Hand-over after the visit to the welding shop

The customer joins sheet-metal assemblies with a fibre laser. Fixed gantries no longer reach all the seams. They want a floor-standing six-axis robot arm that carries the welding head. Expected volume is 1,000 arms a year.

**Work**
- 60 kg payload at the tool flange, its mass centre up to 200 mm ahead of the flange and 150 mm beside its axis.
- 2,033 mm reach, from the vertical axis to the wrist centre, all the way round the base.
- At least 90°/s on the three main axes and 220°/s on the three wrist axes.
- Returns to a taught point within ±0.1 mm.
- With head and hoses on, the wrist tilts 100° to either side, and follows a round seam through a full turn in one pass. They want both at once.

**Fits to**
- Tool flange to ISO 9409-1-100-6-M8.
- Their laser head: 6.3 kg, held by four M6 screws at 56 x 60 mm. It needs its fibre, cooling water, compressed air, and argon at 2 bar.
- Their cabinet, which holds the servo drives and gives 400 V and 7.3 kW. Its leads end in a size 24 B heavy-duty plug and a 12-pole M23 plug.

**Place**
- The base, with its sockets, stands on 1.1 x 1.0 m of floor.
- At most 750 kg complete, with floor fixings and head.
- Spatter, metal dust and splashes: IP64.

**Safety and service**
- The arm must not sink when the power fails.
- If the control fails, the machine itself must catch each of the three main axes at the end of its travel.
- After a collision, the fitters want to exchange the wrist alone and leave the rest of the arm together.

**Design reasoning**

## What 60 kg asks of each joint

The axes are A1 (base) to A6 (flange). I set 350 mm from A1 to A2, an 850 mm link, and a forearm of 820 mm lying 145 mm above the elbow. Stretched out, the wrist centre is at 350 + 850 + √(820² + 145²) = 2,033 mm.

The flange is 170 mm past the wrist centre, so the payload's centre is up to √(370² + 150²) = 399 mm from A4 and A5. That is 60 × 9.81 × 0.399 = 235 N m. On A6 it is 60 × 9.81 × 0.15 = 88 N m.

For A2 I estimate 95 kg of link, 80 kg of forearm and 30 kg of wrist: (60 × 2.08 + 30 × 1.6 + 80 × 0.87 + 95 × 0.4) × 9.81 ≈ 2,750 N m.

| Axis | Motor | Reduction | Rated / peak, N m | Static need, N m | Speed |
|---|---|---|---|---|---|
| A1 | 4.4 kW | 4 × 35 | 2,500 / 6,000 | none | 128°/s |
| A2 | 4.4 kW | 171 | 3,200 / 8,000 | 2,750 | 102°/s |
| A3 | 3 kW | 140 | 1,500 / 3,600 | about 1,000 | 128°/s |
| A4 | 1.3 kW | 87 | 268 / 600 | 235 + own weight | 260°/s |
| A5 | 1.3 kW | 87 | 268 / 600 | 235 + own weight | 245°/s |
| A6 | 1.3 kW | 81 | 122 / 244 | 88 | 322°/s |

A2's rating, for example, is 22 N m × 171 × 0.85 for losses. The reducers are bought cycloidal units, whose preloaded main bearings also carry the next link.

At full reach, 0.1 mm is 10 arc seconds. Through 171 to 1 that is about half a degree at the motor, which a resolver there can read. I therefore fit no encoders at the outputs.

## Where the weight and the hoses go

| Choice | Taken | Rejected | Why |
|---|---|---|---|
| Holding A2 | motor and brake alone | balancer | 2,750 N m is within the 3,200 rated, so the weight and upkeep of a balancer can be saved |
| Wrist motors | behind the elbow | at the wrist | 13.8 kg at 1.67 m loads A2 with 226 N m; at 0.52 m, with 70 |
| Link | one-sided | fork | the A2 motor fills the other side, and the reducer's bearings take the tilt |
| A1 motor | beside the axis, through a 24:96 gear pair | on the axis | the cables need the centre |
| Process hoses | outside | through the wrist | three nested shafts fill the hollow A4 reducer |

## Three motions through one forearm

A 45 mm tube turns A4. Inside it a 32 mm tube drives A5, and inside that a 20 mm shaft drives A6. There is 1 mm between each and the next. Bevel gears, and toothed belts in the fork's two cheeks, carry the inner two motions on to A5 and A6.

To let the wrist come off alone, the shafts stay in the arm and end in splines. A spigot, 32 mm long, guides the wrist first. The splines then enter one at a time, 24, 19 and 14 mm before home. The wrist is held by sixteen M8 screws and clocked by one dowel.

The inner shaft should whirl at about 5,900 rpm and runs at 4,350. This estimate needs a test.

## Catching more than a full turn

A1 travels 370°, so a single fixed stop would block it. A dog on the column pushes a loose trailing stop against one of two dogs on the base.

A2 and A3 land on polyurethane pads. At A2's peak torque a pad carries 8,000 / 0.196 = 41 kN. A full-speed runaway crushes the pads of A1 and bottoms that of A2, and those stops are then renewed.

## Cables and hoses

Motor wires and one data cable, a bundle 26 mm across, rise through an 80 mm bore on A1 and twist there. A conduit takes the forearm's cables through the link. From the link's foot on it is 39 mm instead of 42, so that it can lie close round the elbow. I estimate a bend radius of only 56 mm at the end of A3's travel, so this stretch is a wearing part. Conduits of this size usually need about twice that radius in motion, so it must be rerouted in a wider bend before release.

Argon, air and the head's cables run in an outside conduit. It slides through a ball-jointed guide from a reserve loop behind the elbow, and the wrist draws on that loop for its turns. The fibre and the water hoses enter the head from above. The cell must hang the far ends of all these so that they follow the arm.

## Pieces at 1,000 a year

| Family | Material | Process | What that asks |
|---|---|---|---|
| Base frame | ductile iron | sand cast, milled | stands still, so its weight costs no torque |
| Column, link, forearm, wrist castings, boxes | aluminium A356 | sand cast, machined | 1.5° draft, 3 mm stock on main faces |
| Gears and pinions | 16MnCr5 | turned, toothed, case hardened | seats ground after hardening |
| Drive shafts | C45; inner one 42CrMo4 | turned, hobbed | hardened splines |
| Stops | C45, 42CrMo4 | milled | dowels take the shear of the fixed ones |
| Drum covers, brackets, lids | sheet steel, aluminium 5052 | laser cut, bent or rolled | one thickness each |
| Tool flange | 42CrMo4 | turned, drilled | ISO pattern |

Motors, reducers, bearings, seals, belts, glands, sockets and valves are bought.

The A1 gear pair runs at π × 0.060 × 50 = 9.4 m/s and the bevels at up to 11 m/s. Flanks left as hardened would be loud and wear early there, so the gears' maker laps or grinds them.

## Building it

1. Fit the A1 reducer, stop dogs and centre gear to the base, lower the column on, and close the oil pan from below.
2. Add the cable guide tube, the A1 motor and the A2 drive, then the link, screwed through its own window.
3. Add the forearm, the nested shafts, and the wrist built on the bench.
4. Fit the rear motors with slack belts, then tension these by eccentric rollers, with a covered window to reach them.
5. Pull in the cable set, pot the glands, fill the oil and zero each axis at its gauge.

## Check against the brief

| Target | Verdict |
|---|---|
| 60 kg payload | met on static motor torque for A2, with about 14% in hand on estimated masses, and for A3 and A6; not yet shown for A4 and A5, where 268 − 235 leaves 33 N m for the wrist's own weight, still to be summed; the reducers' bearings are to be tested |
| 2,033 mm, all round | met; A1 turns 370° |
| 90 and 220°/s | met; slowest are 102 and 245°/s |
| ±0.1 mm | to be tested; reducer play and warming decide it |
| 100° tilt with head on | to be tested with the hoses on; with the roll axes unwound I expect the head's gas nozzle to meet the forearm at about 108° |
| Full turn in one pass | A6 has ±350°; hose to be tested |
| Both at once | missed: wound a full turn, the hose bends too tightly or is caught beyond about 70° of tilt, so the cell's software must bar those poses. Before the arm is released for such seams, the cell needs a servo turntable that turns the part under the head while the wrist stays unwound; it isn't in this model, and costs floor space and a seventh drive, to which the customer hasn't agreed yet |
| Tool flange, head, plugs | met; six M8 on a 100 mm circle round a 63 mm bore, four M6 at 56 x 60 mm, and 24 B and 12-pole M23 sockets; a 20 mm aluminium plate joins the head to the flange |
| Argon at 2 bar | flow to be tested |
| 7.3 kW | to be tested; the motors' ratings add up to 15.7 kW, so the cabinet must limit joint peaks |
| 1.1 x 1.0 m | met; 913 x 858 mm |
| 750 kg | met; 635 + 26 + 14 = 675 kg, estimated |
| IP64 | to be tested; seals, O-rings, gaskets and potted glands are provided |
| No sinking | met; brakes hold 32 × 171 = 5,470 N m on A2, 2,240 on A3, 435 on A4 and A5, and 405 on A6, against 2,750, about 1,000, 235 plus own weight, and 88 |
| Runaway caught | to be tested; A1 and A2 lose their pads at full speed. The blow on A2's lug and on the screwed block and cast horn of its link, once the pad bottoms, has to be worked out first, and the pad enlarged if they can't bear it |
| Wrist exchanged alone | met; sixteen M8 screws free it, and it slides off the three splined shafts |

design.py (build123d, millimetres) builds the pieces and their assembly, and ends with product, the parts list, where each made piece names the folder of its shop programs. Its other words: bodies: what moves as one, the first standing still; joins: how the copies of a body hold; joints: a tree, each at 0 in the pose drawn; couples: gears, screws, belts and cables; followers: pushed along until they touch; order: each copy with the way it comes from, and how far; show: about six seconds of the product at work; stands: false if it is held, hung or bolted down; mounted: what a wall, door or bench holds; pushed: stays until it is moved on; yearly: how many are made in a year; spec: the ratings, loads, sizes and flows of such a product; drives: what moves each axis; tools: tool points with their payload; harnesses: wires and cables with their ends, holds and runs, cut to length. Part 1 of 6:

FILE: design.py
"""Six-axis laser welding robot, 60 kg payload, 2033 mm reach.

Each link has its own frame: X forward (along the link), Y to the robot's left, Z up.
Turned pieces and bought units are built about their own Z axis.
"""
import math
from bisect import bisect
from functools import cache
from itertools import accumulate, combinations
from typing import NamedTuple

from build123d import *


# ---------------------------------------------------------------- axes and pose
SHOULDER_OUT, SHOULDER_HIGH = 350, 815
LINK_LENGTH, ELBOW_OFFSET, FOREARM, HAND = 850, 145, 820, 170
POSE = {"A1": 0, "A2": -122, "A3": 124, "A4": 0, "A5": -2, "A6": 0}
RANGE = {"A1": (-185, 185), "A2": (-135, 35), "A3": (-120, 158), "A4": (-350, 350), "A5": (-119, 119), "A6": (-350, 350)}

BASE = Rot(0, 0, -90)
COLUMN = BASE * Rot(0, 0, POSE["A1"])
LINK = COLUMN * Pos(SHOULDER_OUT, 0, SHOULDER_HIGH) * Rot(0, POSE["A2"], 0)
ARM = LINK * Pos(LINK_LENGTH, 0, 0) * Rot(0, POSE["A3"], 0) * Pos(0, 0, ELBOW_OFFSET)
FORK = ARM * Pos(FOREARM, 0, 0) * Rot(POSE["A4"], 0, 0)
SWING = FORK * Rot(0, POSE["A5"], 0)
TOOL = SWING * Pos(HAND, 0, 0) * Rot(POSE["A6"], 0, 0)

# ---------------------------------------------------------------- shop standards
STOCK = 3  # machining stock on castings
DRAFT = 1.5
FIT, PRESS, LEAD = 0.04, 0.05, 0.5  # play of a keyed hub, interference of a press fit, lead-in chamfer
PITCH = {3: 0.5, 4: 0.7, 5: 0.8, 6: 1, 8: 1.25, 10: 1.5, 12: 1.75, 16: 2, 20: 2.5}
TAP_DRILL = {3: 2.5, 4: 3.3, 5: 4.2, 6: 5, 8: 6.8, 10: 8.5, 12: 10.2, 16: 14, 20: 17.5}
CLEAR = {3: 3.4, 4: 4.5, 5: 5.5, 6: 6.6, 8: 9, 10: 11, 12: 13.5, 16: 17.5, 20: 22}
HEAD = {3: (5.5, 2.5), 4: (7, 3), 5: (8.5, 4), 6: (10, 5), 8: (13, 6), 10: (16, 8), 12: (18, 10), 16: (24, 14), 20: (30, 17)}  # ISO 4762: head, key
DRILL_POINT, JIG_POINT = 140, 118  # carbide drills on the machines, twist drills in the jigs
# Socket screws are of class 12.9 and are set in medium thread locker; in castings they are tightened to 380 MPa under the head at most.
# The machined joints of gear rooms, motors, cartridges and wrist covers are sealed with a film of anaerobic flange sealant


def spigot_for(bore_d):
    """A spigot that slides into a milled bore."""
    return bore_d - round(0.06 + 0.0003 * bore_d, 2)


def journal_for(bearing_bore):
    """The shaft under a bearing's inner ring, k5 to m5."""
    return bearing_bore + round(0.004 + 0.0004 * bearing_bore, 3)


def seat_for(bearing_d):
    """The bore round a bearing's outer ring, H7. Only the ring that turns under its load is pressed."""
    return bearing_d + 0.02


def cord(spigot):
    """The thickness of a spigot's O-ring."""
    return 3 if spigot > 200 else 2


def o_groove(spigot, z):
    """An O-ring's groove, upward along a spigot."""
    r, floor, half = spigot_for(spigot) / 2, spigot / 2 - 0.8 * cord(spigot), 0.7 * cord(spigot)
    return [(r, z - half), (floor, z - half), (floor, z + half), (r, z + half)]


def top(z, x=0, y=0):
    return Plane((x, y, z), (1, 0, 0), (0, 0, 1))


def bottom(z, x=0, y=0):
    return Plane((x, y, z), (1, 0, 0), (0, 0, -1))


def left(y, x=0, z=0):
    return Plane((x, y, z), (1, 0, 0), (0, 1, 0))


def right(y, x=0, z=0):
    return Plane((x, y, z), (1, 0, 0), (0, -1, 0))


def front(x, y=0, z=0):
    return Plane((x, y, z), (0, 1, 0), (1, 0, 0))


def rear(x, y=0, z=0):
    return Plane((x, y, z), (0, 1, 0), (-1, 0, 0))


def polar(r, angle):
    return r * math.cos(math.radians(angle)), r * math.sin(math.radians(angle))


def ring(circle, count):
    """A bolt circle that straddles its plane's X axis."""
    return tuple(polar(circle / 2, (k + 0.5) * 360 / count) for k in range(count))


def grid(length, width, x=0, y=0):
    return tuple((x + i * length / 2, y + j * width / 2) for i, j in ((1, 1), (-1, 1), (-1, -1), (1, -1)))


def radial(r, angle, z):
    """The plane that touches an upright cylinder."""
    return Plane((*polar(r, angle), z), (*polar(1, angle + 90), 0), (*polar(1, angle), 0))


def shifted(plane, x, y=0, z=0):
    return Plane(plane.from_local_coords((x, y, z)), plane.x_dir, plane.z_dir)


# ---------------------------------------------------------------- machined features
class Land(NamedTuple):
    """A round face, cut down to its plane from as much as 'over' above it."""
    plane: Plane
    d: float
    inner: float = 0
    over: float = 6


class Flat(NamedTuple):
    """A pad or rim, cut down to its plane."""
    plane: Plane
    length: float
    width: float
    over: float = 6


class Bore(NamedTuple):
    """A round seat under its plane; 'cored' is the hole that is there before."""
    plane: Plane
    d: float
    depth: float
    cored: float = 0
    lead: float = LEAD


class Slot(NamedTuple):
    """A round-ended pocket along its plane's X axis; 'length' lies between the ends' centres."""
    plane: Plane
    length: float
    d: float
    depth: float


class Holes(NamedTuple):
    plane: Plane
    spots: tuple
    d: float
    depth: float
    through: bool = True
    point: float = DRILL_POINT


def pin_hole(plane, spot, d, depth, through=False):
    """A reamed hole for a pin that goes in so deep."""
    return Holes(plane, (spot,), d, depth + (1.5 if through else 2), through)


class Taps(NamedTuple):
    """Metric threads, coarse unless a fine pitch is given; blind ones are drilled three pitches deeper."""
    plane: Plane
    spots: tuple
    d: float
    depth: float
    through: bool = False
    fine: float = 0
    point: float = DRILL_POINT

    @property
    def pitch(self):
        return self.fine or PITCH[self.d]

    @property
    def core(self):
        return self.d - self.fine if self.fine else TAP_DRILL[self.d]


def trace(points):
    """Lines and arcs round an outline. A third number rounds that corner, or chamfers it if negative."""
    path = []
    for before, (x, y, *size), after in zip([points[-1], *points], points, [*points[1:], points[0]]):
        at = Vector(x, y)
        a, b = (Vector(*before[:2]) - at).normalized(), (Vector(*after[:2]) - at).normalized()
        half = math.radians(a.get_angle(b)) / 2
        if not size or not size[0]:
            path.append((at, None))
        elif size[0] < 0:
            path += [(at - a * size[0], None), (at - b * size[0], None)]
        else:
            leg, sag = size[0] / math.tan(half), size[0] / math.sin(half) - size[0]
            path += [(at + a * leg, None), (at + b * leg, at + (a + b).normalized() * sag)]
    return [(p, q, via) for (p, _), (q, via) in zip([path[-1], *path], path) if (q - p).length > 1e-6]


def anticlockwise(points):
    return list(points if sum(a[0] * b[1] - a[1] * b[0] for a, b in zip(points, [*points[1:], points[0]])) > 0 else points[::-1])


def outline(points):
    return Face(Wire([Edge.make_three_point_arc(p, via, q) if via else Edge.make_line(p, q) for p, q, via in trace(anticlockwise(points))]))


def oblong(length, width, r, x=0, y=0):
    return [(*spot, r) for spot in grid(length, width, x, y)]


def wedge(near, far, half, slope):
    """An outline between two places on X, whose sides open at an angle from a half width."""
    wide = half + (far - near) * math.tan(math.radians(slope))
    return [(near, -half, 2), (far, -wide, 2), (far, wide, 2), (near, half, 2)]


def spun(section, plane=Plane.XY):
    """A half section of (radius, height), revolved about the plane's axis."""
    return Solid.revolve(Plane.XZ * outline(section), 360, Axis.Z).moved(plane.location)


def turn(section, plane=Plane.XY, mode=Mode.ADD):
    add(spun(section, plane), mode=mode)


def prism(points, plane, height, draft=0):
    """An outline, extruded from its plane; draft leans its sides in."""
    face = outline(points)
    solid = Solid.extrude_taper(face, (0, 0, height), draft) if draft else Solid.extrude(face, (0, 0, height))
    return solid.moved(plane.location)


def block(points, plane, height, draft=0, mode=Mode.ADD):
    add(prism(points, plane, height, draft), mode=mode)


def sleeve(bore, d, low, high, lead=0):
    """Half section of a plain ring or disc."""
    inner = -lead if bore else 0
    return [(bore / 2, low, inner), (d / 2, low, -lead), (d / 2, high, -lead), (bore / 2, high, inner)]


def face_off(*faces):
    add([spun(sleeve(f.inner, f.d, 0, f.over), f.plane) if isinstance(f, Land) else prism(grid(f.length, f.width), f.plane, f.over) for f in faces], mode=Mode.SUBTRACT)


def bore(*seats):
    def mouth(r, lead):
        return [(r, -lead), (r + lead, 0), (r + lead, 0.01), (0, 0.01)] if lead else [(r, 0.01), (0, 0.01)]
    add([spun([(0, -s.depth), (s.d / 2, -s.depth), *mouth(s.d / 2, s.lead)], s.plane) for s in seats], mode=Mode.SUBTRACT)


def pocket(*slots):
    add([prism(oblong(s.length + s.d, s.d, s.d / 2), s.plane.offset(-s.depth), s.depth + 0.01) for s in slots], mode=Mode.SUBTRACT)


def drilled_depth(holes):
    return holes.depth + (3 * holes.pitch if isinstance(holes, Taps) and not holes.through else 0)


def drill(*patterns):
    tools = []
    for p in patterns:
        r, deep = (p.core if isinstance(p, Taps) else p.d) / 2, drilled_depth(p)
        tip = [(0, -deep)] if p.through else [(0, -deep - r / math.tan(math.radians(p.point / 2))), (r, -deep)]
        step = [(r, -p.depth)] if deep > p.depth else []
        section = list(dict.fromkeys([*tip, *step, (p.d / 2, -p.depth), (p.d / 2, 1), (0, 1)]))
        tools += [spun(section, shifted(p.plane, *spot)) for spot in p.spots]
    add(tools, mode=Mode.SUBTRACT)


# ---------------------------------------------------------------- sculpted bodies
def section(x, y0, y1, z0, z1, n, slope):
    """The outline across X at x. n: 2 an ellipse, 3 full, 7 nearly square. Both halves lean in from the parting, z = 0, by slope."""
    y, half, edges, count = (y0 + y1) / 2, (y1 - y0) / 2, [], 14
    for high in (z1, z0):
        lean = min(slope * abs(high), 0.6 * half)
        turns = [k * math.pi / 400 for k in range(401)]
        rise = [abs(math.sin(t)) ** (2 / n) if 0 < k < 400 else 0 for k, t in enumerate(turns)]
        fine = [Vector(x, y + (half - lean * r) * math.copysign(abs(math.cos(t)) ** (2 / n), math.cos(t)), high * r) for t, r in zip(turns, rise)]
        run = [0, *accumulate((b - a).length for a, b in zip(fine, fine[1:]))]
        spots = [(bisect(run, s := run[-1] * k / count) - 1, s) for k in range(1, count)]
        points = [fine[0], *(fine[i] + (fine[i + 1] - fine[i]) * ((s - run[i]) / (run[i + 1] - run[i])) for i, s in spots), fine[-1]]
        ways = [Vector(0, -lean, way * high).normalized() * (run[-1] / count) for way in (1, -1)]
        edges.append(Edge.make_spline(points, ways, parameters=list(range(count + 1)), scale=False))
    return Wire(edges)


def even(rows):
    """Rows at even steps, on curves that pass through the given ones and never overshoot them."""
    steps = [math.hypot(b[0] - a[0], max(abs(v - u) for u, v in zip(a[1:5], b[1:5]))) for a, b in zip(rows, rows[1:])]
    rates = [[(v - u) / h for u, v in zip(a, b)] for a, b, h in zip(rows, rows[1:], steps)]
    slopes = [rates[0], *([2 * p * q / (p + q) if p * q > 0 else 0 for p, q in zip(a, b)] for a, b in zip(rates, rates[1:])), rates[-1]]
    out, count = [], min(max(round(sum(steps) / 42), 10), 40)
    for i in range(count):
        s, k = i * sum(steps) / (count - 1), 0
        while k < len(steps) - 1 and s > steps[k]:
            s, k = s - steps[k], k + 1
        t, h = s / steps[k], steps[k]
        out.append([(1 + 2 * t) * (1 - t) ** 2 * a + t * (1 - t) ** 2 * h * p + t * t * (3 - 2 * t) * b + t * t * (t - 1) * h * q
                    for a, b, p, q in zip(rows[k], rows[k + 1], slopes[k], slopes[k + 1])])
    return out


def body(rows, wall=0, at=Plane.XY):
    """A smooth solid along X through rows of (x, y0, y1, z0, z1, n). With wall: the room inside it."""
    def rate(rows, k, i):
        a, b = rows[max(k - 1, 0)], rows[min(k + 1, len(rows) - 1)]
        return (b[i] - a[i]) / (b[0] - a[0])
    rows = even([(r[0], *(r[i] + wall * math.hypot(1, rate(rows, k, i)) * (1 if i % 2 else -1) for i in range(1, 5)), r[5]) for k, r in enumerate(rows)])
    steep = [min(math.hypot(1, max(abs(rate(rows, k, 1)), abs(rate(rows, k, 2)))), 4) for k in range(len(rows))]
    return Solid.make_loft([at * section(*r, math.tan(math.radians(DRAFT)) * s) for r, s in zip(rows, steep)])


# ---------------------------------------------------------------- gear teeth
def involute(m, teeth, backlash, root=1.25, tip=1):
    """One flank as (radius, half the tooth's angle), from root to tip."""
    pitch_r, pressure = m * teeth / 2, math.radians(20)
    base_r, inv = pitch_r * math.cos(pressure), lambda a: math.tan(a) - a
    low, high = max(base_r, pitch_r - root * m), pitch_r + tip * m
    half = (math.pi * m / 2 - backlash) / (2 * pitch_r) + inv(pressure)
    radii = [low + (high - low) * f for f in (0, 0.4, 1)]
    flank = [(r, math.degrees(half - inv(math.acos(base_r / r)))) for r in radii]
    return ([(pitch_r - root * m, flank[0][1])] if low > pitch_r - root * m + 0.01 else []) + flank


def toothed(m, teeth, backlash, root=1.25, tip=1):
    """A spur gear's outline, with a tooth on the X axis."""
    flank, step, edges = involute(m, teeth, backlash, root, tip), 360 / teeth, []
    for k in range(teeth):
        up, down = ([polar(r, k * step + side * a) for r, a in flank] for side in (-1, 1))
        edges += [Edge.make_line(*side[:2]) for side in (up, down) if len(flank) > 3]
        edges += [Edge.make_three_point_arc(*side[-3:]) for side in (up, down)]
        edges.append(Edge.make_three_point_arc(up[-1], polar(flank[-1][0], k * step), down[-1]))
        edges.append(Edge.make_three_point_arc(down[0], polar(flank[0][0], (k + 0.5) * step), polar(flank[0][0], (k + 1) * step - flank[0][1])))
    return Wire(edges)


class Teeth(NamedTuple):
    m: float
    count: int
    low: float
    high: float
    backlash: float = 0.1

    @property
    def tip(self):
        return self.m * (self.count + 2)

    @property
    def root(self):
        return self.m * (self.count - 2.5)


def hob(*sets):
    for t in sets:
        gaps = Face(Wire.make_circle(t.tip / 2 + 2), [toothed(t.m, t.count, t.backlash, tip=1.05)])
        add(Solid.extrude(gaps.moved(Pos(0, 0, t.low - 0.01)), (0, 0, t.high - t.low + 0.02)), mode=Mode.SUBTRACT)


def socket_outline(spline):
    return toothed(spline.m, spline.count, 0, 1.05, 1.15)


def spline_socket(spline, low, high):
    add(Solid.extrude(Face(socket_outline(spline)).moved(Pos(0, 0, low)), (0, 0, high - low)), mode=Mode.SUBTRACT)


# ---------------------------------------------------------------- bought drive units
class Reducer(NamedTuple):
    """A cycloidal unit with its own main bearings. Z = 0 is the case's mounting face, the output looks along +Z."""
    flange_d: float
    flange: float
    case_circle: float
    case_count: int
    case_m: int
    spigot: float
    back: float
    out_d: float
    out: float
    out_spots: tuple
    out_m: int
    hub_d: float
    ratio: float
    kg: float
    pin: float  # a dowel clocks the case, and one the output
    out_pin_r: float
    pin_side: int = 1

    @property
    def case_spots(self):
        return ring(self.case_circle, self.case_count)

    def spots_at(self, angle):
        """The two screws of the case that straddle an angle."""
        k = round(angle * self.case_count / 360)
        return tuple(self.case_spots[(k + side) % self.case_count] for side in (0, -1))

    @property
    def case_pin(self):
        return self.pin_side * self.case_circle / 2, 0

    @property
    def out_pin(self):
        return self.out_pin_r, 0

    @property
    def tail(self):
        return self.back + 2


A1_BOLTS = tuple(polar(154, pillar + step) for pillar in (0, 120, 240) for step in (-33, -11, 11, 33))
REDUCER = {  # each ring of screws holds three times the peak torque by friction
    "A1": Reducer(450, 25, 420, 16, 12, 390, 88, 344, 45, A1_BOLTS, 12, 150, 35, 78, 10, 154),
    "A2": Reducer(410, 17, 376, 32, 10, 340, 76, 290, 55, ring(168, 18), 16, 60, 171, 66, 10, 115),
    "A3": Reducer(280, 15, 258, 16, 10, 228, 56, 205, 51, ring(116, 12), 16, 50, 140, 26, 8, 82),
    "A4": Reducer(150, 12, 138, 12, 6, 124, 26, 112, 30, ring(84, 16), 6, 52, 87, 5.4, 5, 50),
    "A5": Reducer(150, 12, 138, 12, 6, 124, 18, 112, 28, ring(84, 16), 6, 26, 87, 4.9, 5, 32, -1),  # its case's dowel lies behind, away from the oil room in the nose
    "A6": Reducer(120, 12, 108, 12, 5, 96, 18, 84, 32, ring(46, 12), 6, 26, 81, 3.2, 5, 12),
}
R1, R2, R3, R4, R5, R6 = REDUCER.values()
PILOT = 4  # depth of the recess that centres a link on a reducer's output
DOWEL_LENGTH, DOWEL_IN = 24, 12  # ISO 2338
DOWEL_PLAY = 0.03  # a dowel is tight in one piece, and slides into the other
DOWEL_SLOT = 1.5  # the spigot centres a reducer's case and the dowel only clocks it, so its hole there is so much longer along the radius


class Motor(NamedTuple):
    """An AC servo motor with brake and resolver. Z = 0 is its flange's face, the shaft points along +Z, the sockets stand on +Y."""
    size: float
    flange: float
    spigot: float
    circle: float
    m: int
    hole: float
    length: float
    cap_size: float
    cap: float
    journal: float
    sockets: tuple  # (x, z) of the power and of the resolver socket
    plug_way: tuple
    kg: float

    @property
    def spots(self):
        return ring(self.circle, 4)


MAIN_MOTOR = Motor(155, 14, 130, 165, 10, 11, 310, 104, 80, 40, ((0, -125), (0, -170)), (-1, 0, 0), 21)
ELBOW_MOTOR = Motor(155, 14, 130, 165, 10, 11, 255, 104, 70, 40, ((0, -118), (0, -160)), (1, 0, 0), 17)
WRIST_MOTOR = Motor(96, 10, 80, 100, 6, 7, 195, 72, 42, 20, ((-19, -128), (19, -128)), (0, 0, 1), 4.6)
SOCKET_RISE, SOCKET_REACH, SOCKET_D = 38, 24, 27  # angled M23 sockets
STUB, WRIST_SHAFT_D, WRIST_SHAFT, LONG_SHAFT = 30, 19, 40, 58  # the A4 motor has a long shaft, which reaches through its pulley
BEARING = {"6002": (15, 32, 9), "6802": (15, 24, 5), "63004": (20, 42, 16), "6806": (30, 42, 7), "6008": (40, 68, 15), "6810": (50, 65, 7),  # greased and sealed on both sides, but for the fork's 6008
           "6003": (17, 35, 10), "6803": (17, 26, 5), "6903": (17, 30, 7), "6808": (40, 52, 7)}  # open, in oil
PLUG_M, PLUG_PITCH, PLUG_LENGTH = 12, 1.5, 10  # DIN 906
LIFT_M = 16  # three DIN 580 eye bolts in the column carry the folded robot; their shanks are 27 long, and the deck's threads run through its 30
EARTH_THREAD = 14


def plug_tap(plane, wall):
    return Taps(plane, ((0, 0),), PLUG_M, wall, True, PLUG_PITCH)


def earth_tap(plane):
    return Taps(plane, ((0, 0),), 8, EARTH_THREAD + 2)


# Each axis is zeroed by a gauge on a cartridge: it pushes the cartridge's feeler out onto a notched pin in the next link
ZERO = {"A1": 0, "A2": -99, "A3": 90, "A4": 0, "A5": 0, "A6": 0}
GAUGE_M, GAUGE_PITCH, GAUGE_THREAD, GAUGE_D, GAUGE_HIGH, GAUGE_GAP = 10, 1, 7, 24, 22, 1
SHORT_GAUGE, LONG_GAUGE, GAUGE_PLATE_T = 15, 27, 5  # how far a cartridge reaches from its seat
NOTCH_D, NOTCH_LENGTH, NOTCH_DEEP = 8, 27, 1.5


def gauge_tap(plane, wall):
    return Taps(plane, ((0, 0),), GAUGE_M, wall + 1, True, GAUGE_PITCH)


def notch_hole(head, out, spare=1):
    """The hole for a notch pin whose head lies in a plane, and stands so far out."""
    return Holes(head.offset(-out), ((0, 0),), NOTCH_D, NOTCH_LENGTH - out + spare, False, JIG_POINT)


class GaugeAngle(NamedTuple):
    """A piece of steel angle under two screws of a reducer's case. Its heel stands at the radius r, X points to the axis, and the upright leg carries the cartridge."""
    unit: Reducer
    size: float
    high: float
    width: float
    r: float
    rise: float

    @property
    def holes(self):
        return Holes(top(GAUGE_PLATE_T), tuple((self.r - x, y) for x, y in self.unit.spots_at(0)), self.unit.case_m + 0.2, GAUGE_PLATE_T + 1)

    @property
    def tap(self):
        return gauge_tap(rear(0, 0, self.rise), GAUGE_PLATE_T)


LARGE_ANGLE, SMALL_ANGLE, A6_GAUGE_TURN = GaugeAngle(R4, 40, 40, 50, 99, 28), GaugeAngle(R6, 35, 35, 40, 80, 25), 30
SHOULDER_ANGLE, A2_GAUGE_TURN = GaugeAngle(R2, 60, 40, 54, 236, 27), -5 * 360 / R2.case_count

# ---------------------------------------------------------------- base
FEET = (0, 120, 240)
PLATE_T, FOOT_BOLT_R, FOOT_BOLT_SPAN, ANCHOR_R, ANCHOR_SPAN = 25, 326, 90, 345, 310
PLATE_OUTLINE = [(285, -205, 30), (400, -205, 55), (400, 205, 55), (285, 205, 30)]
FOOT_R, FOOT_TOP, LOBE_R, LOBE_WIDTH, FOOT_SEAT = 312, 54, 366, 170, 48
DRUM_R, DRUM_T, DRUM_LOW, DRUM_HIGH, DRUM_SEAM = 283, 2, 57, 479, 0.4
BAND_T, BAND_LOW, BAND_HIGH = 3, 400, 517
DRUM_SCREW_ANGLES, DRUM_SCREW_LOW, DRUM_SCREW_HIGH = (-80, 0, 80), 70, 464
BASE_TOP, RIM_R = 480, DRUM_R - 0.1
NECK_X, NECK_Z, NECK_WIDTH, NECK_HIGH, NECK_WALL = -292, 228, 200, 150, 22
SOLE_Z, FOOT_PAD = PLATE_T + 2, (62, 140)  # the base stands on three machined pads
BASE_SECTION = [(228, SOLE_Z), (FOOT_R, SOLE_Z), (FOOT_R - 1, FOOT_TOP, 7), (RIM_R, FOOT_TOP), (RIM_R, 80, 3), (244, 86, 20),
                (236, 446, 14), (RIM_R, 454, 3), (RIM_R, BASE_TOP + STOCK), (R1.spigot / 2 - STOCK, BASE_TOP + STOCK), (R1.spigot / 2 - STOCK, 446, 4),
                (224, 438, 12), (232, 70, 20)]
FOOT_SPOTS = tuple(tuple(Vector(FOOT_BOLT_R, side * FOOT_BOLT_SPAN / 2).rotate(Axis.Z, a))[:2] for a in FEET for side in (-1, 1))
BASE_PADS = [Flat(Plane((*polar(FOOT_BOLT_R, a), PLATE_T), (*polar(1, a + 90), 0), (0, 0, -1)), FOOT_PAD[1] + 4, FOOT_PAD[0] + 4, STOCK + 0.5) for a in FEET]
BASE_FOOT_HOLES = Holes(bottom(PLATE_T), FOOT_SPOTS, CLEAR[20], FOOT_SEAT - PLATE_T + 1)
BASE_FOOT_SEATS = [Land(top(FOOT_SEAT, *spot), 33, over=8) for spot in FOOT_SPOTS]
BASE_FACE = Land(top(BASE_TOP), 2 * DRUM_R + 6, R1.spigot - 12)
BASE_SEAT = Bore(top(BASE_TOP), R1.spigot, 38, R1.spigot - 2 * STOCK, 1)
BASE_CASE_TAPS = Taps(top(BASE_TOP), R1.case_spots, R1.case_m, 24)
TOOLING_D = 6.6  # holes by which a casting is screwed to the machine's table
BASE_TOOLING = Holes(top(BASE_TOP), ring(R1.case_circle, 8), TOOLING_D, 50)
BASE_CASE_PIN = pin_hole(top(BASE_TOP), R1.case_pin, R1.pin, DOWEL_IN)
# The stop of A1. A dog under the deck drags the trailing stop along until that meets one of two dogs on the base. Its pads take the drive's torque.
# A runaway at full speed, 1500 J, crushes them and ends steel on steel with up to 200 kN, which each dog's two dowels bear; the stop is renewed after that.
# With A1 at zero and the rear band off, one screw frees it from its ring, and it slides out through a gate under the deck.
STOP_R, STOP_WIDTH, STOP_LENGTH, STOP_PAD, STOP_RING_T, STOP_NOSE, STOP_LIP, STOP_M = 258, 32, 60, 25, 8, 32, 6, 4
DOG_HIGH, DOG_ANGLE, DOG_M, DOG_PIN, DOG_PIN_LENGTH = 20.5, 24, 12, 20, 45  # a dog meets the stop when their middles are DOG_ANGLE apart
DOG_SPOTS, DOG_PIN_SPOTS = (((STOP_R, -y), (STOP_R, y)) for y in (37, 13))
STOP_SWING = RANGE["A1"][1] + 1 + DOG_ANGLE - 180
BASE_DOGS = [top(BASE_TOP).rotated((0, 0, 180 + side * (STOP_SWING + DOG_ANGLE))) for side in (-1, 1)]
BASE_STOP_TAPS = [Taps(plane, DOG_SPOTS, DOG_M, 33, True) for plane in BASE_DOGS]
BASE_STOP_PINS = [Holes(plane, DOG_PIN_SPOTS, DOG_PIN, 35) for plane in BASE_DOGS]
# The pan under the A1 reducer closes its oil room, and a nipple leads from its floor out through the base's wall, behind the drum
PAN_Z, PAN_DEEP, PAN_FLOOR, PAN_FLANGE, PAN_LIP, PAN_HUB, PAN_R, PAN_ROOM_R, PAN_BOWL_R = BASE_TOP - R1.back, 19, 8, 12, 14, 20, 205, 174, 176
PAN_SPOTS, DRAIN_ANGLE, DRAIN_Z, DRAIN_LENGTH, DRAIN_PAD = ring(368, 12), 30, PAN_FLOOR - PAN_DEEP - 3, 60, 24
BASE_DRAIN_WAY = Holes(radial(240, DRAIN_ANGLE, PAN_Z + DRAIN_Z), ((0, 0),), 24, 18)
BASE_NECK_FACE = Flat(rear(NECK_X, 0, NECK_Z), NECK_WIDTH + 10, NECK_HIGH + 10)
NECK_SPOTS = grid(NECK_WIDTH - NECK_WALL - 4, NECK_HIGH - NECK_WALL - 4)
EARTH_SPOT, EARTH_M, EARTH_COLLAR, EARTH_LUG = (0, NECK_WALL / 2 - NECK_HIGH / 2), 6, 12, 1  # the earth stud on the base's neck
BASE_EARTH_TAP = earth_tap(shifted(BASE_NECK_FACE.plane, *EARTH_SPOT))
BASE_BOND_TAP = earth_tap(top(FOOT_TOP, *polar(DRUM_R + 14, 215)))  # the installer's fixed earth, outside on the foot
BASE_NECK_TAPS = Taps(BASE_NECK_FACE.plane, NECK_SPOTS, 8, 18)
DRUM_TURNS = (0, 180)
BASE_DRUM_TAPS = [Taps(radial(RIM_R, a + half, z), ((0, 0),), 6, 17) for half in DRUM_TURNS for a in DRUM_SCREW_ANGLES for z in (DRUM_SCREW_LOW, DRUM_SCREW_HIGH)]


class Tub(NamedTuple):
    """A cast box with a flat lid. Z = 0 is its underside."""
    length: float
    width: float
    high: float
    wall: float = 5
    floor: float = 6
    post: float = 18

    @property
    def long(self):
        """A long box has a screw in the middle of each long side too."""
        return self.length > 250

    @property
    def lid_spots(self):
        return (*grid(self.length - self.post, self.width - self.post), *((0, side * (self.width - self.post) / 2) for side in (1, -1) if self.long))


LID_T, GASKET_T, LID_GAP, LID_RING_D = 5, 3, 2, 10  # rings round the screws set the gap, in which the foam is squeezed by a third
CONNECTOR_BOX, CONNECTOR_BOX_AT = Tub(370, 214, 180), BASE_NECK_FACE.plane
LID_EARTH_SPOT = (30, -60)
EARTH_BLOCK, EARTH_BLOCK_X, EARTH_BLOCK_FOOT = (28, 66, 24), -135, 6  # on the box's floor
EARTH_BLOCK_SPOTS = ((0, -41), (0, 41))
MOTOR_SOCKET_X, MOTOR_SOCKET_CUT, MOTOR_SOCKET_SPOTS = -70, (112, 36), grid(130, 32)  # heavy-duty bulkhead housing, size 24 B
DATA_SOCKET_X, DATA_SOCKET_CUT, DATA_SOCKET_SPOTS = 90, 20.5, grid(20, 20)  # M23 square flange
BOARD_BOX, BOARD_BOX_AT = Tub(170, 230, 108), top(650, -205, -365)
BOARD_SIZE, BOARD_T, BOARD_RISE, BOARD_Y = (130, 120), 1.6, 16, -32
BOARD_SPOTS = (*grid(BOARD_SIZE[0] - 10, BOARD_SIZE[1] - 10, 0, BOARD_Y), (0, BOARD_Y + 14))
RESOLVER_SOCKETS, DATA_HEADER = ((-44, 47), (-29, 26), (-15, 47), (15, 47), (29, 26), (44, 47)), (0, 30)  # Micro-Fit headers on the board, A1 to A6
BOARD_BOX_SPOTS = grid(80, 130, 20, 10)

# ---------------------------------------------------------------- column
DECK_R, DECK_LOW, DECK_RIM, HUB_R, HUB_TOP = 345, 521, 12, 180, 603
A1_FACE = BASE_TOP + R1.out
A1_MOTOR_X, A1_MOTOR_Z, A1_BOSS = -150, 622, 164
GEAR_ROOM_R, GEAR_RING_TOP, GEAR_ROOM_TOP = 128, 563, 586
DECK_SECTION = [(0, DECK_LOW), (DECK_R, DECK_LOW, 3), (DECK_R, DECK_LOW + DECK_RIM, 6), (HUB_R + 16, 547, 22), (HUB_R - 4, HUB_TOP + 1, 20), (0, HUB_TOP + 7)]
SHOULDER_R, SHOULDER_RIGHT, SHOULDER_LEFT, DISH_RIM, DISH_FLOOR = 224, -55, 135, 17, 50
SEAT_RING, SHOULDER_FLOOR = 30, 31  # the ring that carries the A2 reducer, and the back of the room behind it
SHOULDER_ROOT, SHOULDER_BLEND = (72, 300, 528), 7  # rear x, front x and height at which the shoulder stands in the deck, and the fillet there
DISH_RIBS, DISH_RIB_T, DISH_FOOT, A2_MOTOR_Y, A2_BOSS_R = 12, 11, 556, 95, 108
TERRACE_Z, TERRACE_X, TERRACE_Y = 553, (-200, 22), -255
A2_AT = right(SHOULDER_RIGHT, SHOULDER_OUT, SHOULDER_HIGH)
A2_MOTOR_FACE = left(A2_MOTOR_Y, SHOULDER_OUT, SHOULDER_HIGH)
A1_MOTOR_FACE = top(A1_MOTOR_Z, A1_MOTOR_X)
MOTOR_SEAL = (40, 62, 7)  # DIN 3760
MOTOR_SEAL_DEEP = 20


def motor_seat(face, cored=0):
    """Face, spigot seat, seal seat, shaft way and threads for a main motor."""
    return (Land(face, 210, cored), Bore(face, MAIN_MOTOR.spigot, 5, cored), Bore(face.offset(-5), MOTOR_SEAL[1], MOTOR_SEAL_DEEP - 5, cored),
            Bore(face.offset(-MOTOR_SEAL_DEEP), 50, 10, cored, 0), Taps(face, MAIN_MOTOR.spots, MAIN_MOTOR.m, 20))


COLUMN_A1_SEAT = Bore(bottom(DECK_LOW), R1.out_d, A1_FACE - DECK_LOW, 2 * GEAR_ROOM_R, 1)
COLUMN_A1_TAPS = Taps(bottom(A1_FACE), R1.out_spots, R1.out_m, 29)
COLUMN_A1_PIN = pin_hole(bottom(A1_FACE), R1.out_pin, R1.pin + DOWEL_PLAY, DOWEL_IN)
COLUMN_STOP_TRACK = Land(bottom(DECK_LOW + 2), 2 * STOP_R + 48, 2 * STOP_R - 48, 3)  # it passes 1 over the trailing stop, and keeps it down
COLUMN_STOP_GATE = Slot(bottom(DECK_LOW, 20 - DECK_R), 50, STOP_LENGTH + 2 * STOP_PAD + 14, 2)
COLUMN_STOP_TAPS = Taps(COLUMN_STOP_TRACK.plane, DOG_SPOTS, DOG_M, 25)
COLUMN_STOP_PINS = Holes(COLUMN_STOP_TRACK.plane, DOG_PIN_SPOTS, DOG_PIN, DOG_PIN_LENGTH - DOG_HIGH + 1.5, False, JIG_POINT)
COLUMN_A1_MOTOR_FACE = Flat(A1_MOTOR_FACE, A1_BOSS + 10, A1_BOSS + 10, 8)
COLUMN_A1_MOTOR_SEAT = Bore(A1_MOTOR_FACE, MAIN_MOTOR.spigot, 5, 66)
COLUMN_PINION_ROOM = Bore(A1_MOTOR_FACE.offset(-5), 72, 78, 0, 0)
COLUMN_A1_MOTOR_TAPS = Taps(A1_MOTOR_FACE, MAIN_MOTOR.spots, MAIN_MOTOR.m, 20)
GUIDE_D, GUIDE_BORE, GUIDE_LENGTH, GUIDE_FLANGE_D, GUIDE_FLANGE, GUIDE_SPOTS = 90, 80, 260, 120, 8, ring(106, 4)
COLUMN_GUIDE_LAND = Land(top(HUB_TOP), GUIDE_FLANGE_D + 4, GUIDE_D - 12, 9)
COLUMN_GUIDE_SEAT = Bore(top(HUB_TOP), GUIDE_D, HUB_TOP - GEAR_ROOM_TOP + 1, GUIDE_D - 2 * STOCK)
COLUMN_GUIDE_TAPS = Taps(top(HUB_TOP), GUIDE_SPOTS, 5, 13)
SHELF_X, LOOP_X, TERRACE_SCREW_Y = -185, -30, -222
SHELF_SPOTS, LOOP_SPOTS = ((5, 0), (48, 0)), ((-25, 0), (25, 0))
COLUMN_TERRACE = Flat(top(TERRACE_Z, sum(TERRACE_X) / 2, TERRACE_Y + 27), TERRACE_X[1] - TERRACE_X[0] + 10, 64, 9)
COLUMN_GRIP = Flat(top(DECK_LOW + DECK_RIM + 1, 0, DECK_R - 30), 400, 60, 6)  # a flat by which the vise holds the deck
COLUMN_TERRACE_TAPS = Taps(top(TERRACE_Z, 0, TERRACE_SCREW_Y), tuple((at + x, 0) for at, spots in ((SHELF_X, SHELF_SPOTS), (LOOP_X, LOOP_SPOTS)) for x, _ in spots), 8, 18)
COLUMN_A2_FACE = Land(A2_AT, R2.flange_d + 12, R2.spigot - 14)
COLUMN_A2_SEAT = Bore(A2_AT, R2.spigot, R2.back + 2, R2.spigot - 2 * STOCK - 4, 1)
COLUMN_A2_TAPS = Taps(A2_AT, R2.case_spots, R2.case_m, 22)
LUG_TURN, LUG_PIN, LUG_PIN_LENGTH, LUG_PIN_R = 13 * 360 / R2.case_count, 16, 55, 190  # the stop lug lies behind the link under two of the case's screws, on a dowel that clocks the case too
LUG_PIN_SPOT = polar(LUG_PIN_R, LUG_TURN)
COLUMN_LUG_PIN = Holes(A2_AT, (LUG_PIN_SPOT,), LUG_PIN, 22, False, JIG_POINT)
COLUMN_A2_MOTOR = motor_seat(A2_MOTOR_FACE, 40)
A1_NOTCH = Plane((*polar(R1.case_circle / 2, 135), BASE_TOP + R1.flange + R1.case_m), (*polar(1, 135), 0), (0, 0, 1))  # as high as the screws' heads
COLUMN_GAUGE_LAND = Land(A1_NOTCH.offset(GAUGE_GAP + LONG_GAUGE), 28, over=16)
COLUMN_GAUGE = gauge_tap(COLUMN_GAUGE_LAND.plane, COLUMN_GAUGE_LAND.plane.origin.Z - DECK_LOW)
LIFT_X, STEP_X, CROWN_PAD, CROWN_Z = -95, (-122, -32), (70, 64), SHOULDER_HIGH + SHOULDER_R + 5
COLUMN_STEP = Flat(top(TERRACE_Z, sum(STEP_X) / 2, -TERRACE_Y - 27), STEP_X[1] - STEP_X[0] + 10, 64, 9)
BUTTRESS, BUTTRESS_X, BUTTRESS_Y = (44, 42), 203, -88  # a cast boss where the shoulder stands in the deck
COLUMN_LIFT_TAPS = [Taps(top(TERRACE_Z, LIFT_X), ((0, TERRACE_SCREW_Y), (0, -TERRACE_SCREW_Y)), LIFT_M, TERRACE_Z - DECK_LOW + 1, True),
                    Taps(top(CROWN_Z, SHOULDER_OUT, -36), ((0, 0),), LIFT_M, 28)]
COLUMN_EARTH_TAP = earth_tap(top(TERRACE_Z, STEP_X[1] - 18, -TERRACE_SCREW_Y))
COLUMN_CLIP_TAP, STAND_OFF = Taps(shifted(left(SHOULDER_LEFT + 1, SHOULDER_OUT, SHOULDER_HIGH), *polar(203, 210)), ((0, 0),), 6, 14), 70  # a clip holds the A2 motor's cables
COLUMN_TOOLING = Holes(top(DECK_LOW + 24), tuple(polar(300, a) for a in (60, 150, 195, 300)), TOOLING_D, 25)
# The dish has the drain, fill and level plugs of A2: the oil stands 96 over the axis, at 78% of the reducer's height
COLUMN_OIL_TAPS = [plug_tap(top(HUB_TOP + 2, 0, -140), 20),  # A1 is filled here, until the oil stands on the ledge below
                   Taps(left(DISH_FLOOR, SHOULDER_OUT, SHOULDER_HIGH), (polar(257, 105), polar(145, -75), polar(145, -45)), PLUG_M, 21, True, PLUG_PITCH)]

# ---------------------------------------------------------------- link arm
LINK_WALL, LINK_FOOT_R, LINK_HEAD_R, LINK_EDGE, LINK_FILLET = 13, 150, 142, 14, 8  # the faces are flat across, and meet in ridges of radius LINK_EDGE
LINK_SIDES = [(-160, -250, -126), (0, -279, -126), (120, -316, -127), (240, -349, -138), (380, -368, -144), (530, -374, -153), (690, -361, -166), (850, -317, -154),
              (1000, -266, -153)]  # x, outer side, inner side
LINK_DEPTHS = [(0, LINK_FOOT_R), (120, 141), (240, 120), (380, 103), (530, 97), (660, 105), (760, 127), (LINK_LENGTH, LINK_HEAD_R)]  # x, half the depth
LINK_HUB_R, LINK_HUB_Y, LINK_SKIRT_Y = 168, -164, -76
LINK_A2_Y, LINK_A2_FLOOR = SHOULDER_RIGHT - R2.out, -135
A3_Y = -100
LINK_A3_Y, LINK_A3_FLOOR = A3_Y - R3.out, -173
LINK_WINDOWS = [(16, 138, 118), (LINK_LENGTH - 2, 108, 92)]  # x, half length, half width
LINK_SKIRT = Land(left(LINK_SKIRT_Y), 2 * LINK_HUB_R + 8, R2.out_d)
LINK_SKIRT_BORE = Bore(left(LINK_SKIRT_Y), R2.out_d + 12, LINK_SKIRT_Y - LINK_A2_Y - PILOT, R2.out_d + 2, 1)
LINK_A2_SEAT = Bore(left(LINK_A2_Y + PILOT), R2.out_d, PILOT, 140, 1)
LINK_A2_HOLES = Holes(left(LINK_A2_Y), R2.out_spots, CLEAR[R2.out_m], LINK_A2_Y - LINK_A2_FLOOR + 1)
LINK_A3_FACE = Land(left(LINK_A3_Y + PILOT, LINK_LENGTH), 250, 76)
LINK_A3_SEAT = Bore(LINK_A3_FACE.plane, R3.out_d, PILOT, 86, 1)
LINK_A3_HOLES = Holes(left(LINK_A3_Y, LINK_LENGTH), R3.out_spots, CLEAR[R3.out_m], LINK_A3_Y - LINK_A3_FLOOR + 1)
LINK_BOSS = 8  # the screws' seats are sunk so deep into a boss
LINK_A2_BACK, LINK_A3_BACK = right(LINK_A2_FLOOR), right(LINK_A3_FLOOR, LINK_LENGTH)
LINK_A2_LANDS, LINK_A3_LANDS = ([Land(shifted(back, *spot), HEAD[unit.out_m][0] + 1, over=LINK_BOSS + 1) for spot in unit.out_spots] for back, unit in ((LINK_A2_BACK, R2), (LINK_A3_BACK, R3)))
LINK_RELIEFS, LINK_RELIEF = ((66, 40), (40, 14)), 7  # a cast recess in each seat: its radius and that of its hole, and its depth
LINK_TOOLING = [Holes(holes.plane.offset(-LINK_RELIEF), ring(sum(radii), 4), TOOLING_D, holes.depth + LINK_BOSS - LINK_RELIEF) for holes, radii in zip((LINK_A2_HOLES, LINK_A3_HOLES), LINK_RELIEFS)]
LINK_SIDE_BOSSES = [left(y, x, -45) for x, y in ((430, -142), (560, -151))]  # on the inner side, for a dress pack's holders
LINK_SIDE_TAPS = [Taps(plane, ((0, 0),), 8, 22, True) for plane in LINK_SIDE_BOSSES]
STILT_SPOTS = ((0, -12), (0, 12))
LINK_STILT = shifted(LINK_A2_BACK, 112, 0, LINK_BOSS)
LINK_STILT_TAPS = Taps(LINK_STILT, STILT_SPOTS, 6, 13)
# The stop of A3: a cast lug of the arm lands on one of two pads on a cast horn of the link. A runaway at full speed brings 211 J of forearm and payload, 123 J of the rotor and 80 J of weight
# over the stroke. A pad's 49 cm3 take 480 J when squeezed to half, so it ends at 64 kN, which bends the horn's root with 70 MPa; horn and lug stand on thickened walls, which feed them as they freeze
HORN_R, HORN_Y, HORN_SLOPE, HORN_FLOOR, A3_BUFFER = (147, 200), (-180, -123), 17, -191, (50, 35, 28)  # the pad: outward, along the axis, thick
HORN_X, HORN_HALF = LINK_LENGTH - sum(HORN_R) / 2, (polar(HORN_R[0], HORN_SLOPE)[1] - A3_BUFFER[2]) / polar(1, HORN_SLOPE)[0]  # the pads' faces point at the axis
LINK_OUT_PINS = [pin_hole(holes.plane, unit.out_pin, unit.pin + DOWEL_PLAY, DOWEL_IN) for holes, unit in ((LINK_A2_HOLES, R2), (LINK_A3_HOLES, R3))]
LINK_EARTH_TAP = earth_tap(shifted(LINK_A2_BACK, *polar(113, 35), LINK_BOSS))
A3_GAUGE_R, A3_GAUGE_TURN, A3_NOTCH_BOSS_Y = 222, -ZERO["A3"], -139
A3_NOTCH = left(A3_Y - R3.flange - SHORT_GAUGE - GAUGE_GAP, LINK_LENGTH - A3_GAUGE_R)
LINK_NOTCH_LAND = Land(left(A3_NOTCH_BOSS_Y, A3_NOTCH.origin.X), 30)
LINK_NOTCH_HOLE = notch_hole(A3_NOTCH, A3_NOTCH.origin.Y - A3_NOTCH_BOSS_Y)
# The stop of A2: one lug on the column. Forward, the lower pad of a block on the link's hub lands flat on it; backward, the pad of a cast horn; each 1 degree past the range.
# The block's upper pad is for a second lug, by which a cell may shorten the range. A pad bears the drive's peak torque, 41 kN, and takes 340 J when squeezed to half:
A2_BUFFER, A2_BUFFER_R, A2_BUFFER_Y, A2_BUFFER_SEAT = (40, 28), 196, -109, 15  # the pad: across, thick; its seat lies so far beside the radius
LUG_R, LUG_HIGH, LUG_SLOPE = (176, 220), 55, 22.5
LUG_HALF = (polar(LUG_R[0], LUG_SLOPE)[1] - A2_BUFFER_SEAT - A2_BUFFER[1]) / polar(1, LUG_SLOPE)[0]
STOP_BLOCK_TURN, A2_HORN_TURN = LUG_TURN + LUG_SLOPE + RANGE["A2"][1] + 1, LUG_TURN - LUG_SLOPE + RANGE["A2"][0] - 1
STOP_BLOCK_R, STOP_BLOCK_HIGH, STOP_BLOCK_FOOT, STOP_BLOCK_M, STOP_BLOCK_SPOTS = 172, 46, (-59, -29, -52), 12, ((-44, -37), (-44, 0))  # the foot: from and to along the axis, and how far round it


def on_hub(angle, r):
    """The plane that touches the link's hub in line with the pads: X along the axis, Y round it."""
    out = Vector(polar(1, angle)[0], 0, polar(1, angle)[1])
    return Plane(out * r + Vector(0, A2_BUFFER_Y, 0), (0, 1, 0), out)


STOP_BLOCK_AT, A2_HORN_AT = on_hub(STOP_BLOCK_TURN, STOP_BLOCK_R), on_hub(A2_HORN_TURN, STOP_BLOCK_R)
A2_HORN, A2_HORN_ROOT = [(-14, A2_BUFFER_SEAT), (-14, -36), (STOP_BLOCK_HIGH, -14, 6), (STOP_BLOCK_HIGH, A2_BUFFER_SEAT, 2)], -30  # outward and round the axis; where it starts along it
LINK_GATE_X, LINK_GATE_Y = -179, -151  # the boss under the block's foot takes the runner
LINK_STOP_FACE = Flat(shifted(STOP_BLOCK_AT, -20, -20), 90, 110, 14)
LINK_GATE_FACE = Flat(Plane((LINK_GATE_X, LINK_GATE_Y, 0), (0, 1, 0), (-1, 0, 0)), 48, 70, 14)
LINK_STOP_TAPS = Taps(STOP_BLOCK_AT, STOP_BLOCK_SPOTS, STOP_BLOCK_M, 24)
BLOCK_PIN, BLOCK_PIN_LENGTH, BLOCK_PIN_IN, BLOCK_PIN_SPOT = 16, 40, 20, (-14, 0)
LINK_STOP_PIN = pin_hole(STOP_BLOCK_AT, BLOCK_PIN_SPOT, BLOCK_PIN, BLOCK_PIN_IN)._replace(point=JIG_POINT)

# ---------------------------------------------------------------- arm
ARM_REAR, ARM_NOSE, ARM_WALL, NOSE_R, NOSE_FLANGE = -200, 430, 9, 100, 22

ARM_ROWS = [(ARM_REAR - STOCK, -352, 76, -82, 82, 4.5), (-120, -326, 82, -88, 88, 4), (0, -294, 88, -93, 93, 3.6), (100, -278, 94, -94, 94, 3.3),
            (190, -243, 97, -94, 94, 3), (265, -180, 97, -93, 93, 2.6), (340, -112, 95, -92, 92, 2.2), (385, -93, 92, -91, 91, 2.05),
            (ARM_NOSE - 8, -90, 90, -90, 90, 2)]  # x, underside, top, left, right, fullness
A3_AT = right(A3_Y, 0, -ELBOW_OFFSET)
A3_MOTOR_Y = A3_Y + R3.tail + A2_MOTOR_Y - SHOULDER_RIGHT - R2.tail
A3_MOTOR_FACE = left(A3_MOTOR_Y, 0, -ELBOW_OFFSET)
A3_BOSS_R, A3_WELL_R, A3_BARREL_R = 143, 107, 121
A3_LUG, A3_LUG_FLOOR = (-4, 42, 147, 202, -157), -72  # from and to which angle, inner and outer radius, and how far to the right
BULKHEAD_X, BULKHEAD_T, REAR_WALL, REAR_OPENING = -152, 24, 20, (104, 351, -122)
WRIST_SPIGOT, WRIST_GUIDE, WRIST_SPOTS = 150, 32, ring(184, 16)
ARM_A3_FACE = Land(A3_AT, R3.flange_d + 10, R3.spigot - 14)
ARM_A3_SEAT = Bore(A3_AT, R3.spigot, R3.back + 2, R3.spigot - 2 * STOCK - 4, 1)
ARM_A3_TAPS = Taps(A3_AT, R3.case_spots, R3.case_m, 24)
ARM_A3_PIN = pin_hole(A3_AT, R3.case_pin, R3.pin, DOWEL_IN)
ARM_A3_MOTOR = motor_seat(A3_MOTOR_FACE, 40)
ARM_OIL_TAPS = Taps(A3_MOTOR_FACE, tuple(polar(90, a) for a in range(0, 360, 90)), PLUG_M, 29, True, PLUG_PITCH)  # one is on top and one below in any pose
GLAND_X, GLAND_Z, GLAND_Y, GLAND_D, GLAND_WAY, GLAND_SPOTS = 250, -60, 95, 78, 46, ring(64, 4)
ARM_GLAND_LANDS = [Land(right(-GLAND_Y, GLAND_X, GLAND_Z), GLAND_D + 12), Land(left(GLAND_Y, GLAND_X, GLAND_Z), GLAND_D + 12)]
ARM_GLAND_WAYS = [Bore(land.plane, GLAND_WAY, 30, 0, 1) for land in ARM_GLAND_LANDS]
ARM_GLAND_TAPS = [Taps(land.plane, GLAND_SPOTS, 5, 12) for land in ARM_GLAND_LANDS]
ARM_CLIP_LANDS = [Land(left(GLAND_Y, x, z), 34) for x, z in ((20, 8), (-150, -20))]
ARM_CLIP_TAPS = [Taps(land.plane, ((0, 0),), 6, 13) for land in ARM_CLIP_LANDS]
ARM_EARTH_LAND = Land(left(GLAND_Y, 150, -10), 34)
ARM_EARTH_TAP = earth_tap(ARM_EARTH_LAND.plane)
ARM_BOSSES = (*ARM_GLAND_LANDS, *ARM_CLIP_LANDS, ARM_EARTH_LAND)
BELT_WINDOW, BELT_COVER_SIZE, BELT_COVER_T = (154, 36), (218, 64), 3  # the belts are guided on, plucked and looked at through a window in the left side
BELT_WINDOW_AT = Plane((-159, 90, -170), (0, 0, 1), (0, 1, 0))
BELT_COVER_SPOTS = (*grid(170, 50), *grid(57, 50))
ARM_WINDOW_FACE = Flat(BELT_WINDOW_AT, BELT_COVER_SIZE[0] + 4, BELT_COVER_SIZE[1] + 5)
ARM_WINDOW = Slot(BELT_WINDOW_AT, *BELT_WINDOW, 26)
ARM_WINDOW_TAPS = Taps(BELT_WINDOW_AT, BELT_COVER_SPOTS, 4, 8)
ARM_NOSE_FACE = Land(front(ARM_NOSE), 2 * NOSE_R + 8, WRIST_SPIGOT - 14)
ARM_NOSE_SEAT = Bore(front(ARM_NOSE), WRIST_SPIGOT, WRIST_GUIDE + 2, WRIST_SPIGOT - 2 * STOCK, 1)
ARM_NOSE_TAPS = Taps(front(ARM_NOSE), WRIST_SPOTS, 8, 18)
WRIST_PIN, WRIST_PIN_SPOT = 8, (92, 0)  # it clocks the wrist
ARM_NOSE_PIN = pin_hole(front(ARM_NOSE), WRIST_PIN_SPOT, WRIST_PIN, DOWEL_IN)
MOTOR_PLATE_T, MOTOR_PLATE, MOTOR_PLATE_Z = 14, (148, 392, 42), -130
PLATE_SPOTS = tuple((side * 62, -MOTOR_PLATE_Z + z) for side in (-1, 1) for z in (-140, -66, 58, 140))
ARM_REAR_FACE = Flat(rear(ARM_REAR, 0, -138), 172, 436)
ARM_REAR_TAPS = Taps(rear(ARM_REAR), PLATE_SPOTS, 6, 14)
PLATE_PIN, PLATE_PIN_SPOTS = 6, ((62, 27), (-62, 229))  # they put the A6 motor in line with its shaft
ARM_PLATE_PINS = Holes(rear(ARM_REAR), PLATE_PIN_SPOTS, PLATE_PIN, 14, False)
ARM_BEARING_LAND = Land(rear(BULKHEAD_X), 76, 54)
ARM_BEARING_SEAT = Bore(rear(BULKHEAD_X), seat_for(BEARING["6008"][1]), BEARING["6008"][2], 60)
ARM_BEARING_TAPS = Taps(rear(BULKHEAD_X), tuple(polar(39, a) for a in (90, 210, 330)), 5, 13)  # three washers keep the bearing in its seat
ARM_WASHER_LANDS = [Land(shifted(rear(BULKHEAD_X), *spot), 17) for spot in ARM_BEARING_TAPS.spots]
ARM_TOOLING = Holes(rear(BULKHEAD_X - STOCK), tuple(polar(44, a) for a in (15, 165, 255, 285)), TOOLING_D, BULKHEAD_T + STOCK + 1)  # for the tie rods that hold the casting on end
ARM_PADS = [(-150, 90), (190, 104)]  # x and height of the pads for equipment on the forearm
PAD_SIZE, PAD_SPOTS = (92, 72), grid(64, 40)
ARM_PAD_FACES = [Flat(top(z, x), PAD_SIZE[0] + 10, PAD_SIZE[1] + 10) for x, z in ARM_PADS]
ARM_PAD_TAPS = [Taps(pad.plane, PAD_SPOTS, 8, 16) for pad in ARM_PAD_FACES]

# ---------------------------------------------------------------- wrist drives
BELT_PITCH, BELT_WIDTH, PULLEY_TEETH, PULLEY_WIDTH, PULLEY_FLANGE_D = 5, 15, 40, 18, 69  # HTD 5M
PULLEY_R = PULLEY_TEETH * BELT_PITCH / (2 * math.pi)
PULLEY_TIP_R, GROOVE_W, GROOVE_DEEP, BELT_BACK = PULLEY_R - 0.57, 3, 2.2, 1.2
BELT_SPAN, BELT_LAND, BELT_TOOTH = 125, PULLEY_TIP_R + 0.03, 1.9
WRIST_MOTOR_Z = {"A4": -2 * BELT_SPAN, "A5": -BELT_SPAN, "A6": 0}
BELT_X = {"A4": -165, "A5": -188}
# Each belt is longer than its span asks, so that it goes on slack; a roller on an eccentric then presses on its back, to 150 N a strand. Span, length, the roller's place along it
SHORT_BELT, LONG_BELT = (BELT_SPAN, 475, BELT_SPAN / 2), (2 * BELT_SPAN, 710, 183.5)
REAR_BELT = {"A4": LONG_BELT, "A5": SHORT_BELT}
ECCENTRIC, (ROLLER_BORE, ROLLER_D, ROLLER_WIDTH) = 4, BEARING["63004"]  # the throw lets out or takes up 5 mm of a short belt, and 2.4 mm of the long one
ROLLER_R = ROLLER_D / 2 + BELT_BACK  # to the belt's cords


def strand(along, out):
    """The belt from a pulley to the roller: its slope and its length."""
    apart, radii = math.hypot(along, out), PULLEY_R + ROLLER_R
    return math.asin(radii / apart) - math.atan2(out, along), math.sqrt(apart ** 2 - radii ** 2)


def roller_out(belt):
    """How far from the line of the pulleys the roller draws a belt taut."""
    (span, length, at), near, far = belt, 0, PULLEY_R + ROLLER_R
    while far - near > 0.001:
        out = (near + far) / 2
        way = span + 2 * math.pi * PULLEY_R + sum(slope * (PULLEY_R + ROLLER_R) + straight for slope, straight in (strand(at, out), strand(span - at, out)))
        near, far = (out, far) if way > length else (near, out)
    return round(near, 2)


MOTOR_FACE_X, SPACER = ARM_REAR - MOTOR_PLATE_T, 68
A4_X, FORK_REAR = 560, 560 + R4.out - FOREARM
A4_PULLEY_LENGTH, A5_PULLEY_LENGTH = 24, 23
A5_PULLEY_X = BULKHEAD_X - A4_PULLEY_LENGTH
APEX = -BELT_SPAN  # where the shafts' bevels meet the cross shafts', from the wrist centre
# The bevel gears are one piece with their shafts, dip in oil, and are set by shims under the cartridges. Their teeth are straight where a gear maker would cut spiral ones
BEVEL_M, BEVEL_FACE, BEVEL_BACKLASH, SMALL_BEVEL, LARGE_BEVEL = 2.5, 8, 0.07, 16, 24
BEVEL_HUB = {SMALL_BEVEL: (16, 28), LARGE_BEVEL: (28, 40)}  # a head's front and back, from the apex
TUBE_BEVEL_FLOOR, TUBE_BEVEL_BACK, TUBE_BEVEL_END, INNER_BEVEL_END = 26.5, 36, 96, 100
# The three drive shafts stay in the arm, and are located at its rear alone. Their greased splines plug into the wrist, and slide there as the arm warms.
# As the wrist goes on, the bore of the A4 reducer's input first lifts the middle tube, and the inner shaft in it, to within 0.5; the housing's long spigot guides from 32 out.
# Then the splines enter one by one, 24, 19 and 14 from home, each with a lead-in on both parts, while that shaft is turned from the rear.
SPLINE_M, SPLINE_PLAY, SPLINE_ROOM, SPLINE_NECK, SPLINE_LEAD = 0.8, 0.03, 3, 11, 1.5  # module, play, room beyond it in the socket, neck for the hob, chamfer on the shaft
INNER_IN, MIDDLE_IN, OUTER_IN = 24, 19, 14  # lengths in the sockets
A4_INPUT_REAR = -55
OUTER_TUBE = (34, 45, 40, BULKHEAD_X - 16, A4_X + A4_INPUT_REAR + OUTER_IN)  # bore, outside, seat, rear end, front end; the 6008 asks for a shoulder of 44.6 to 49
MIDDLE_TUBE = (22, 32, 30, A5_PULLEY_X - A5_PULLEY_LENGTH, FOREARM + APEX - TUBE_BEVEL_END + MIDDLE_IN)
INNER_SHAFT_D, INNER_END_D, INNER_SHAFT_REAR, INNER_SHAFT_FRONT = 20, 14, -236, FOREARM + APEX - INNER_BEVEL_END + INNER_IN
PILOT_DEEP = 90  # the inner shaft's two bearings lie so deep in the middle tube: together they whirl at 5900 rpm, and A6 runs 4350
SHAFT_D, JOURNAL_D, SHAFT_END = 15, 17, 2.5
KEY, KEY_DEEP, KEY_LENGTH, KEYWAY_TO = 5, 3, 22, 9.8  # DIN 6885 A 5 x 5 x 22: 39 MPa at 10 N m, and retaining compound takes the play out of each hub
CIRCLIPS = {15: (14.3, 1, 1.1), 17: (16.2, 1, 1.1), 40: (37.5, 1.75, 1.85)}  # DIN 471: groove, thickness, groove width
CARTRIDGE_NECK, CARTRIDGE_FLANGE, CARTRIDGE_D, PULLEY_HUB, SHIM = 42, 5, {SMALL_BEVEL: 50, LARGE_BEVEL: 66}, 6.5, 0.5
CARTRIDGE, CARTRIDGE_BEARINGS, CARTRIDGE_O_RING = CARTRIDGE_NECK + CARTRIDGE_FLANGE, 36, 35
CARTRIDGE_SEAL, STUB_SEAL, INNER_SEAL, TUBE_SEAL, A4_FRONT_SEAL, WIDE_SEAL = (17, 35, 7), (17, 30, 7), (17, 28, 6), (40, 52, 7), (45, 60, 7), (50, 62, 7)  # DIN 3760


def cartridge_spots(teeth):
    return ring(CARTRIDGE_D[teeth] + 11, 4)


def cartridge_seat(floor, teeth, sunk, reach, through=False):
    """The recess for a cartridge's flange, its bore and its threads."""
    d = CARTRIDGE_D[teeth]
    return Bore(floor.offset(sunk), d + 23, sunk, 0, 0), Bore(floor, d, reach), Taps(floor, cartridge_spots(teeth), 5, 9, through)


# ---------------------------------------------------------------- wrist
HOUSING_FLANGE, HOUSING_RIM, HOUSING_WAIST, HOUSING_R = 14, 23, 58, (82, 77)  # the rim flows into the waist, and the screws lie in scallops of it
HOUSING_SPIGOT, HOUSING_LENGTH = 6, A4_X - ARM_NOSE
HOUSING_HOLES = Holes(top(HOUSING_FLANGE), WRIST_SPOTS, CLEAR[8], HOUSING_FLANGE + 1)
SCALLOP_D, SCALLOP_TOP = 21, 76
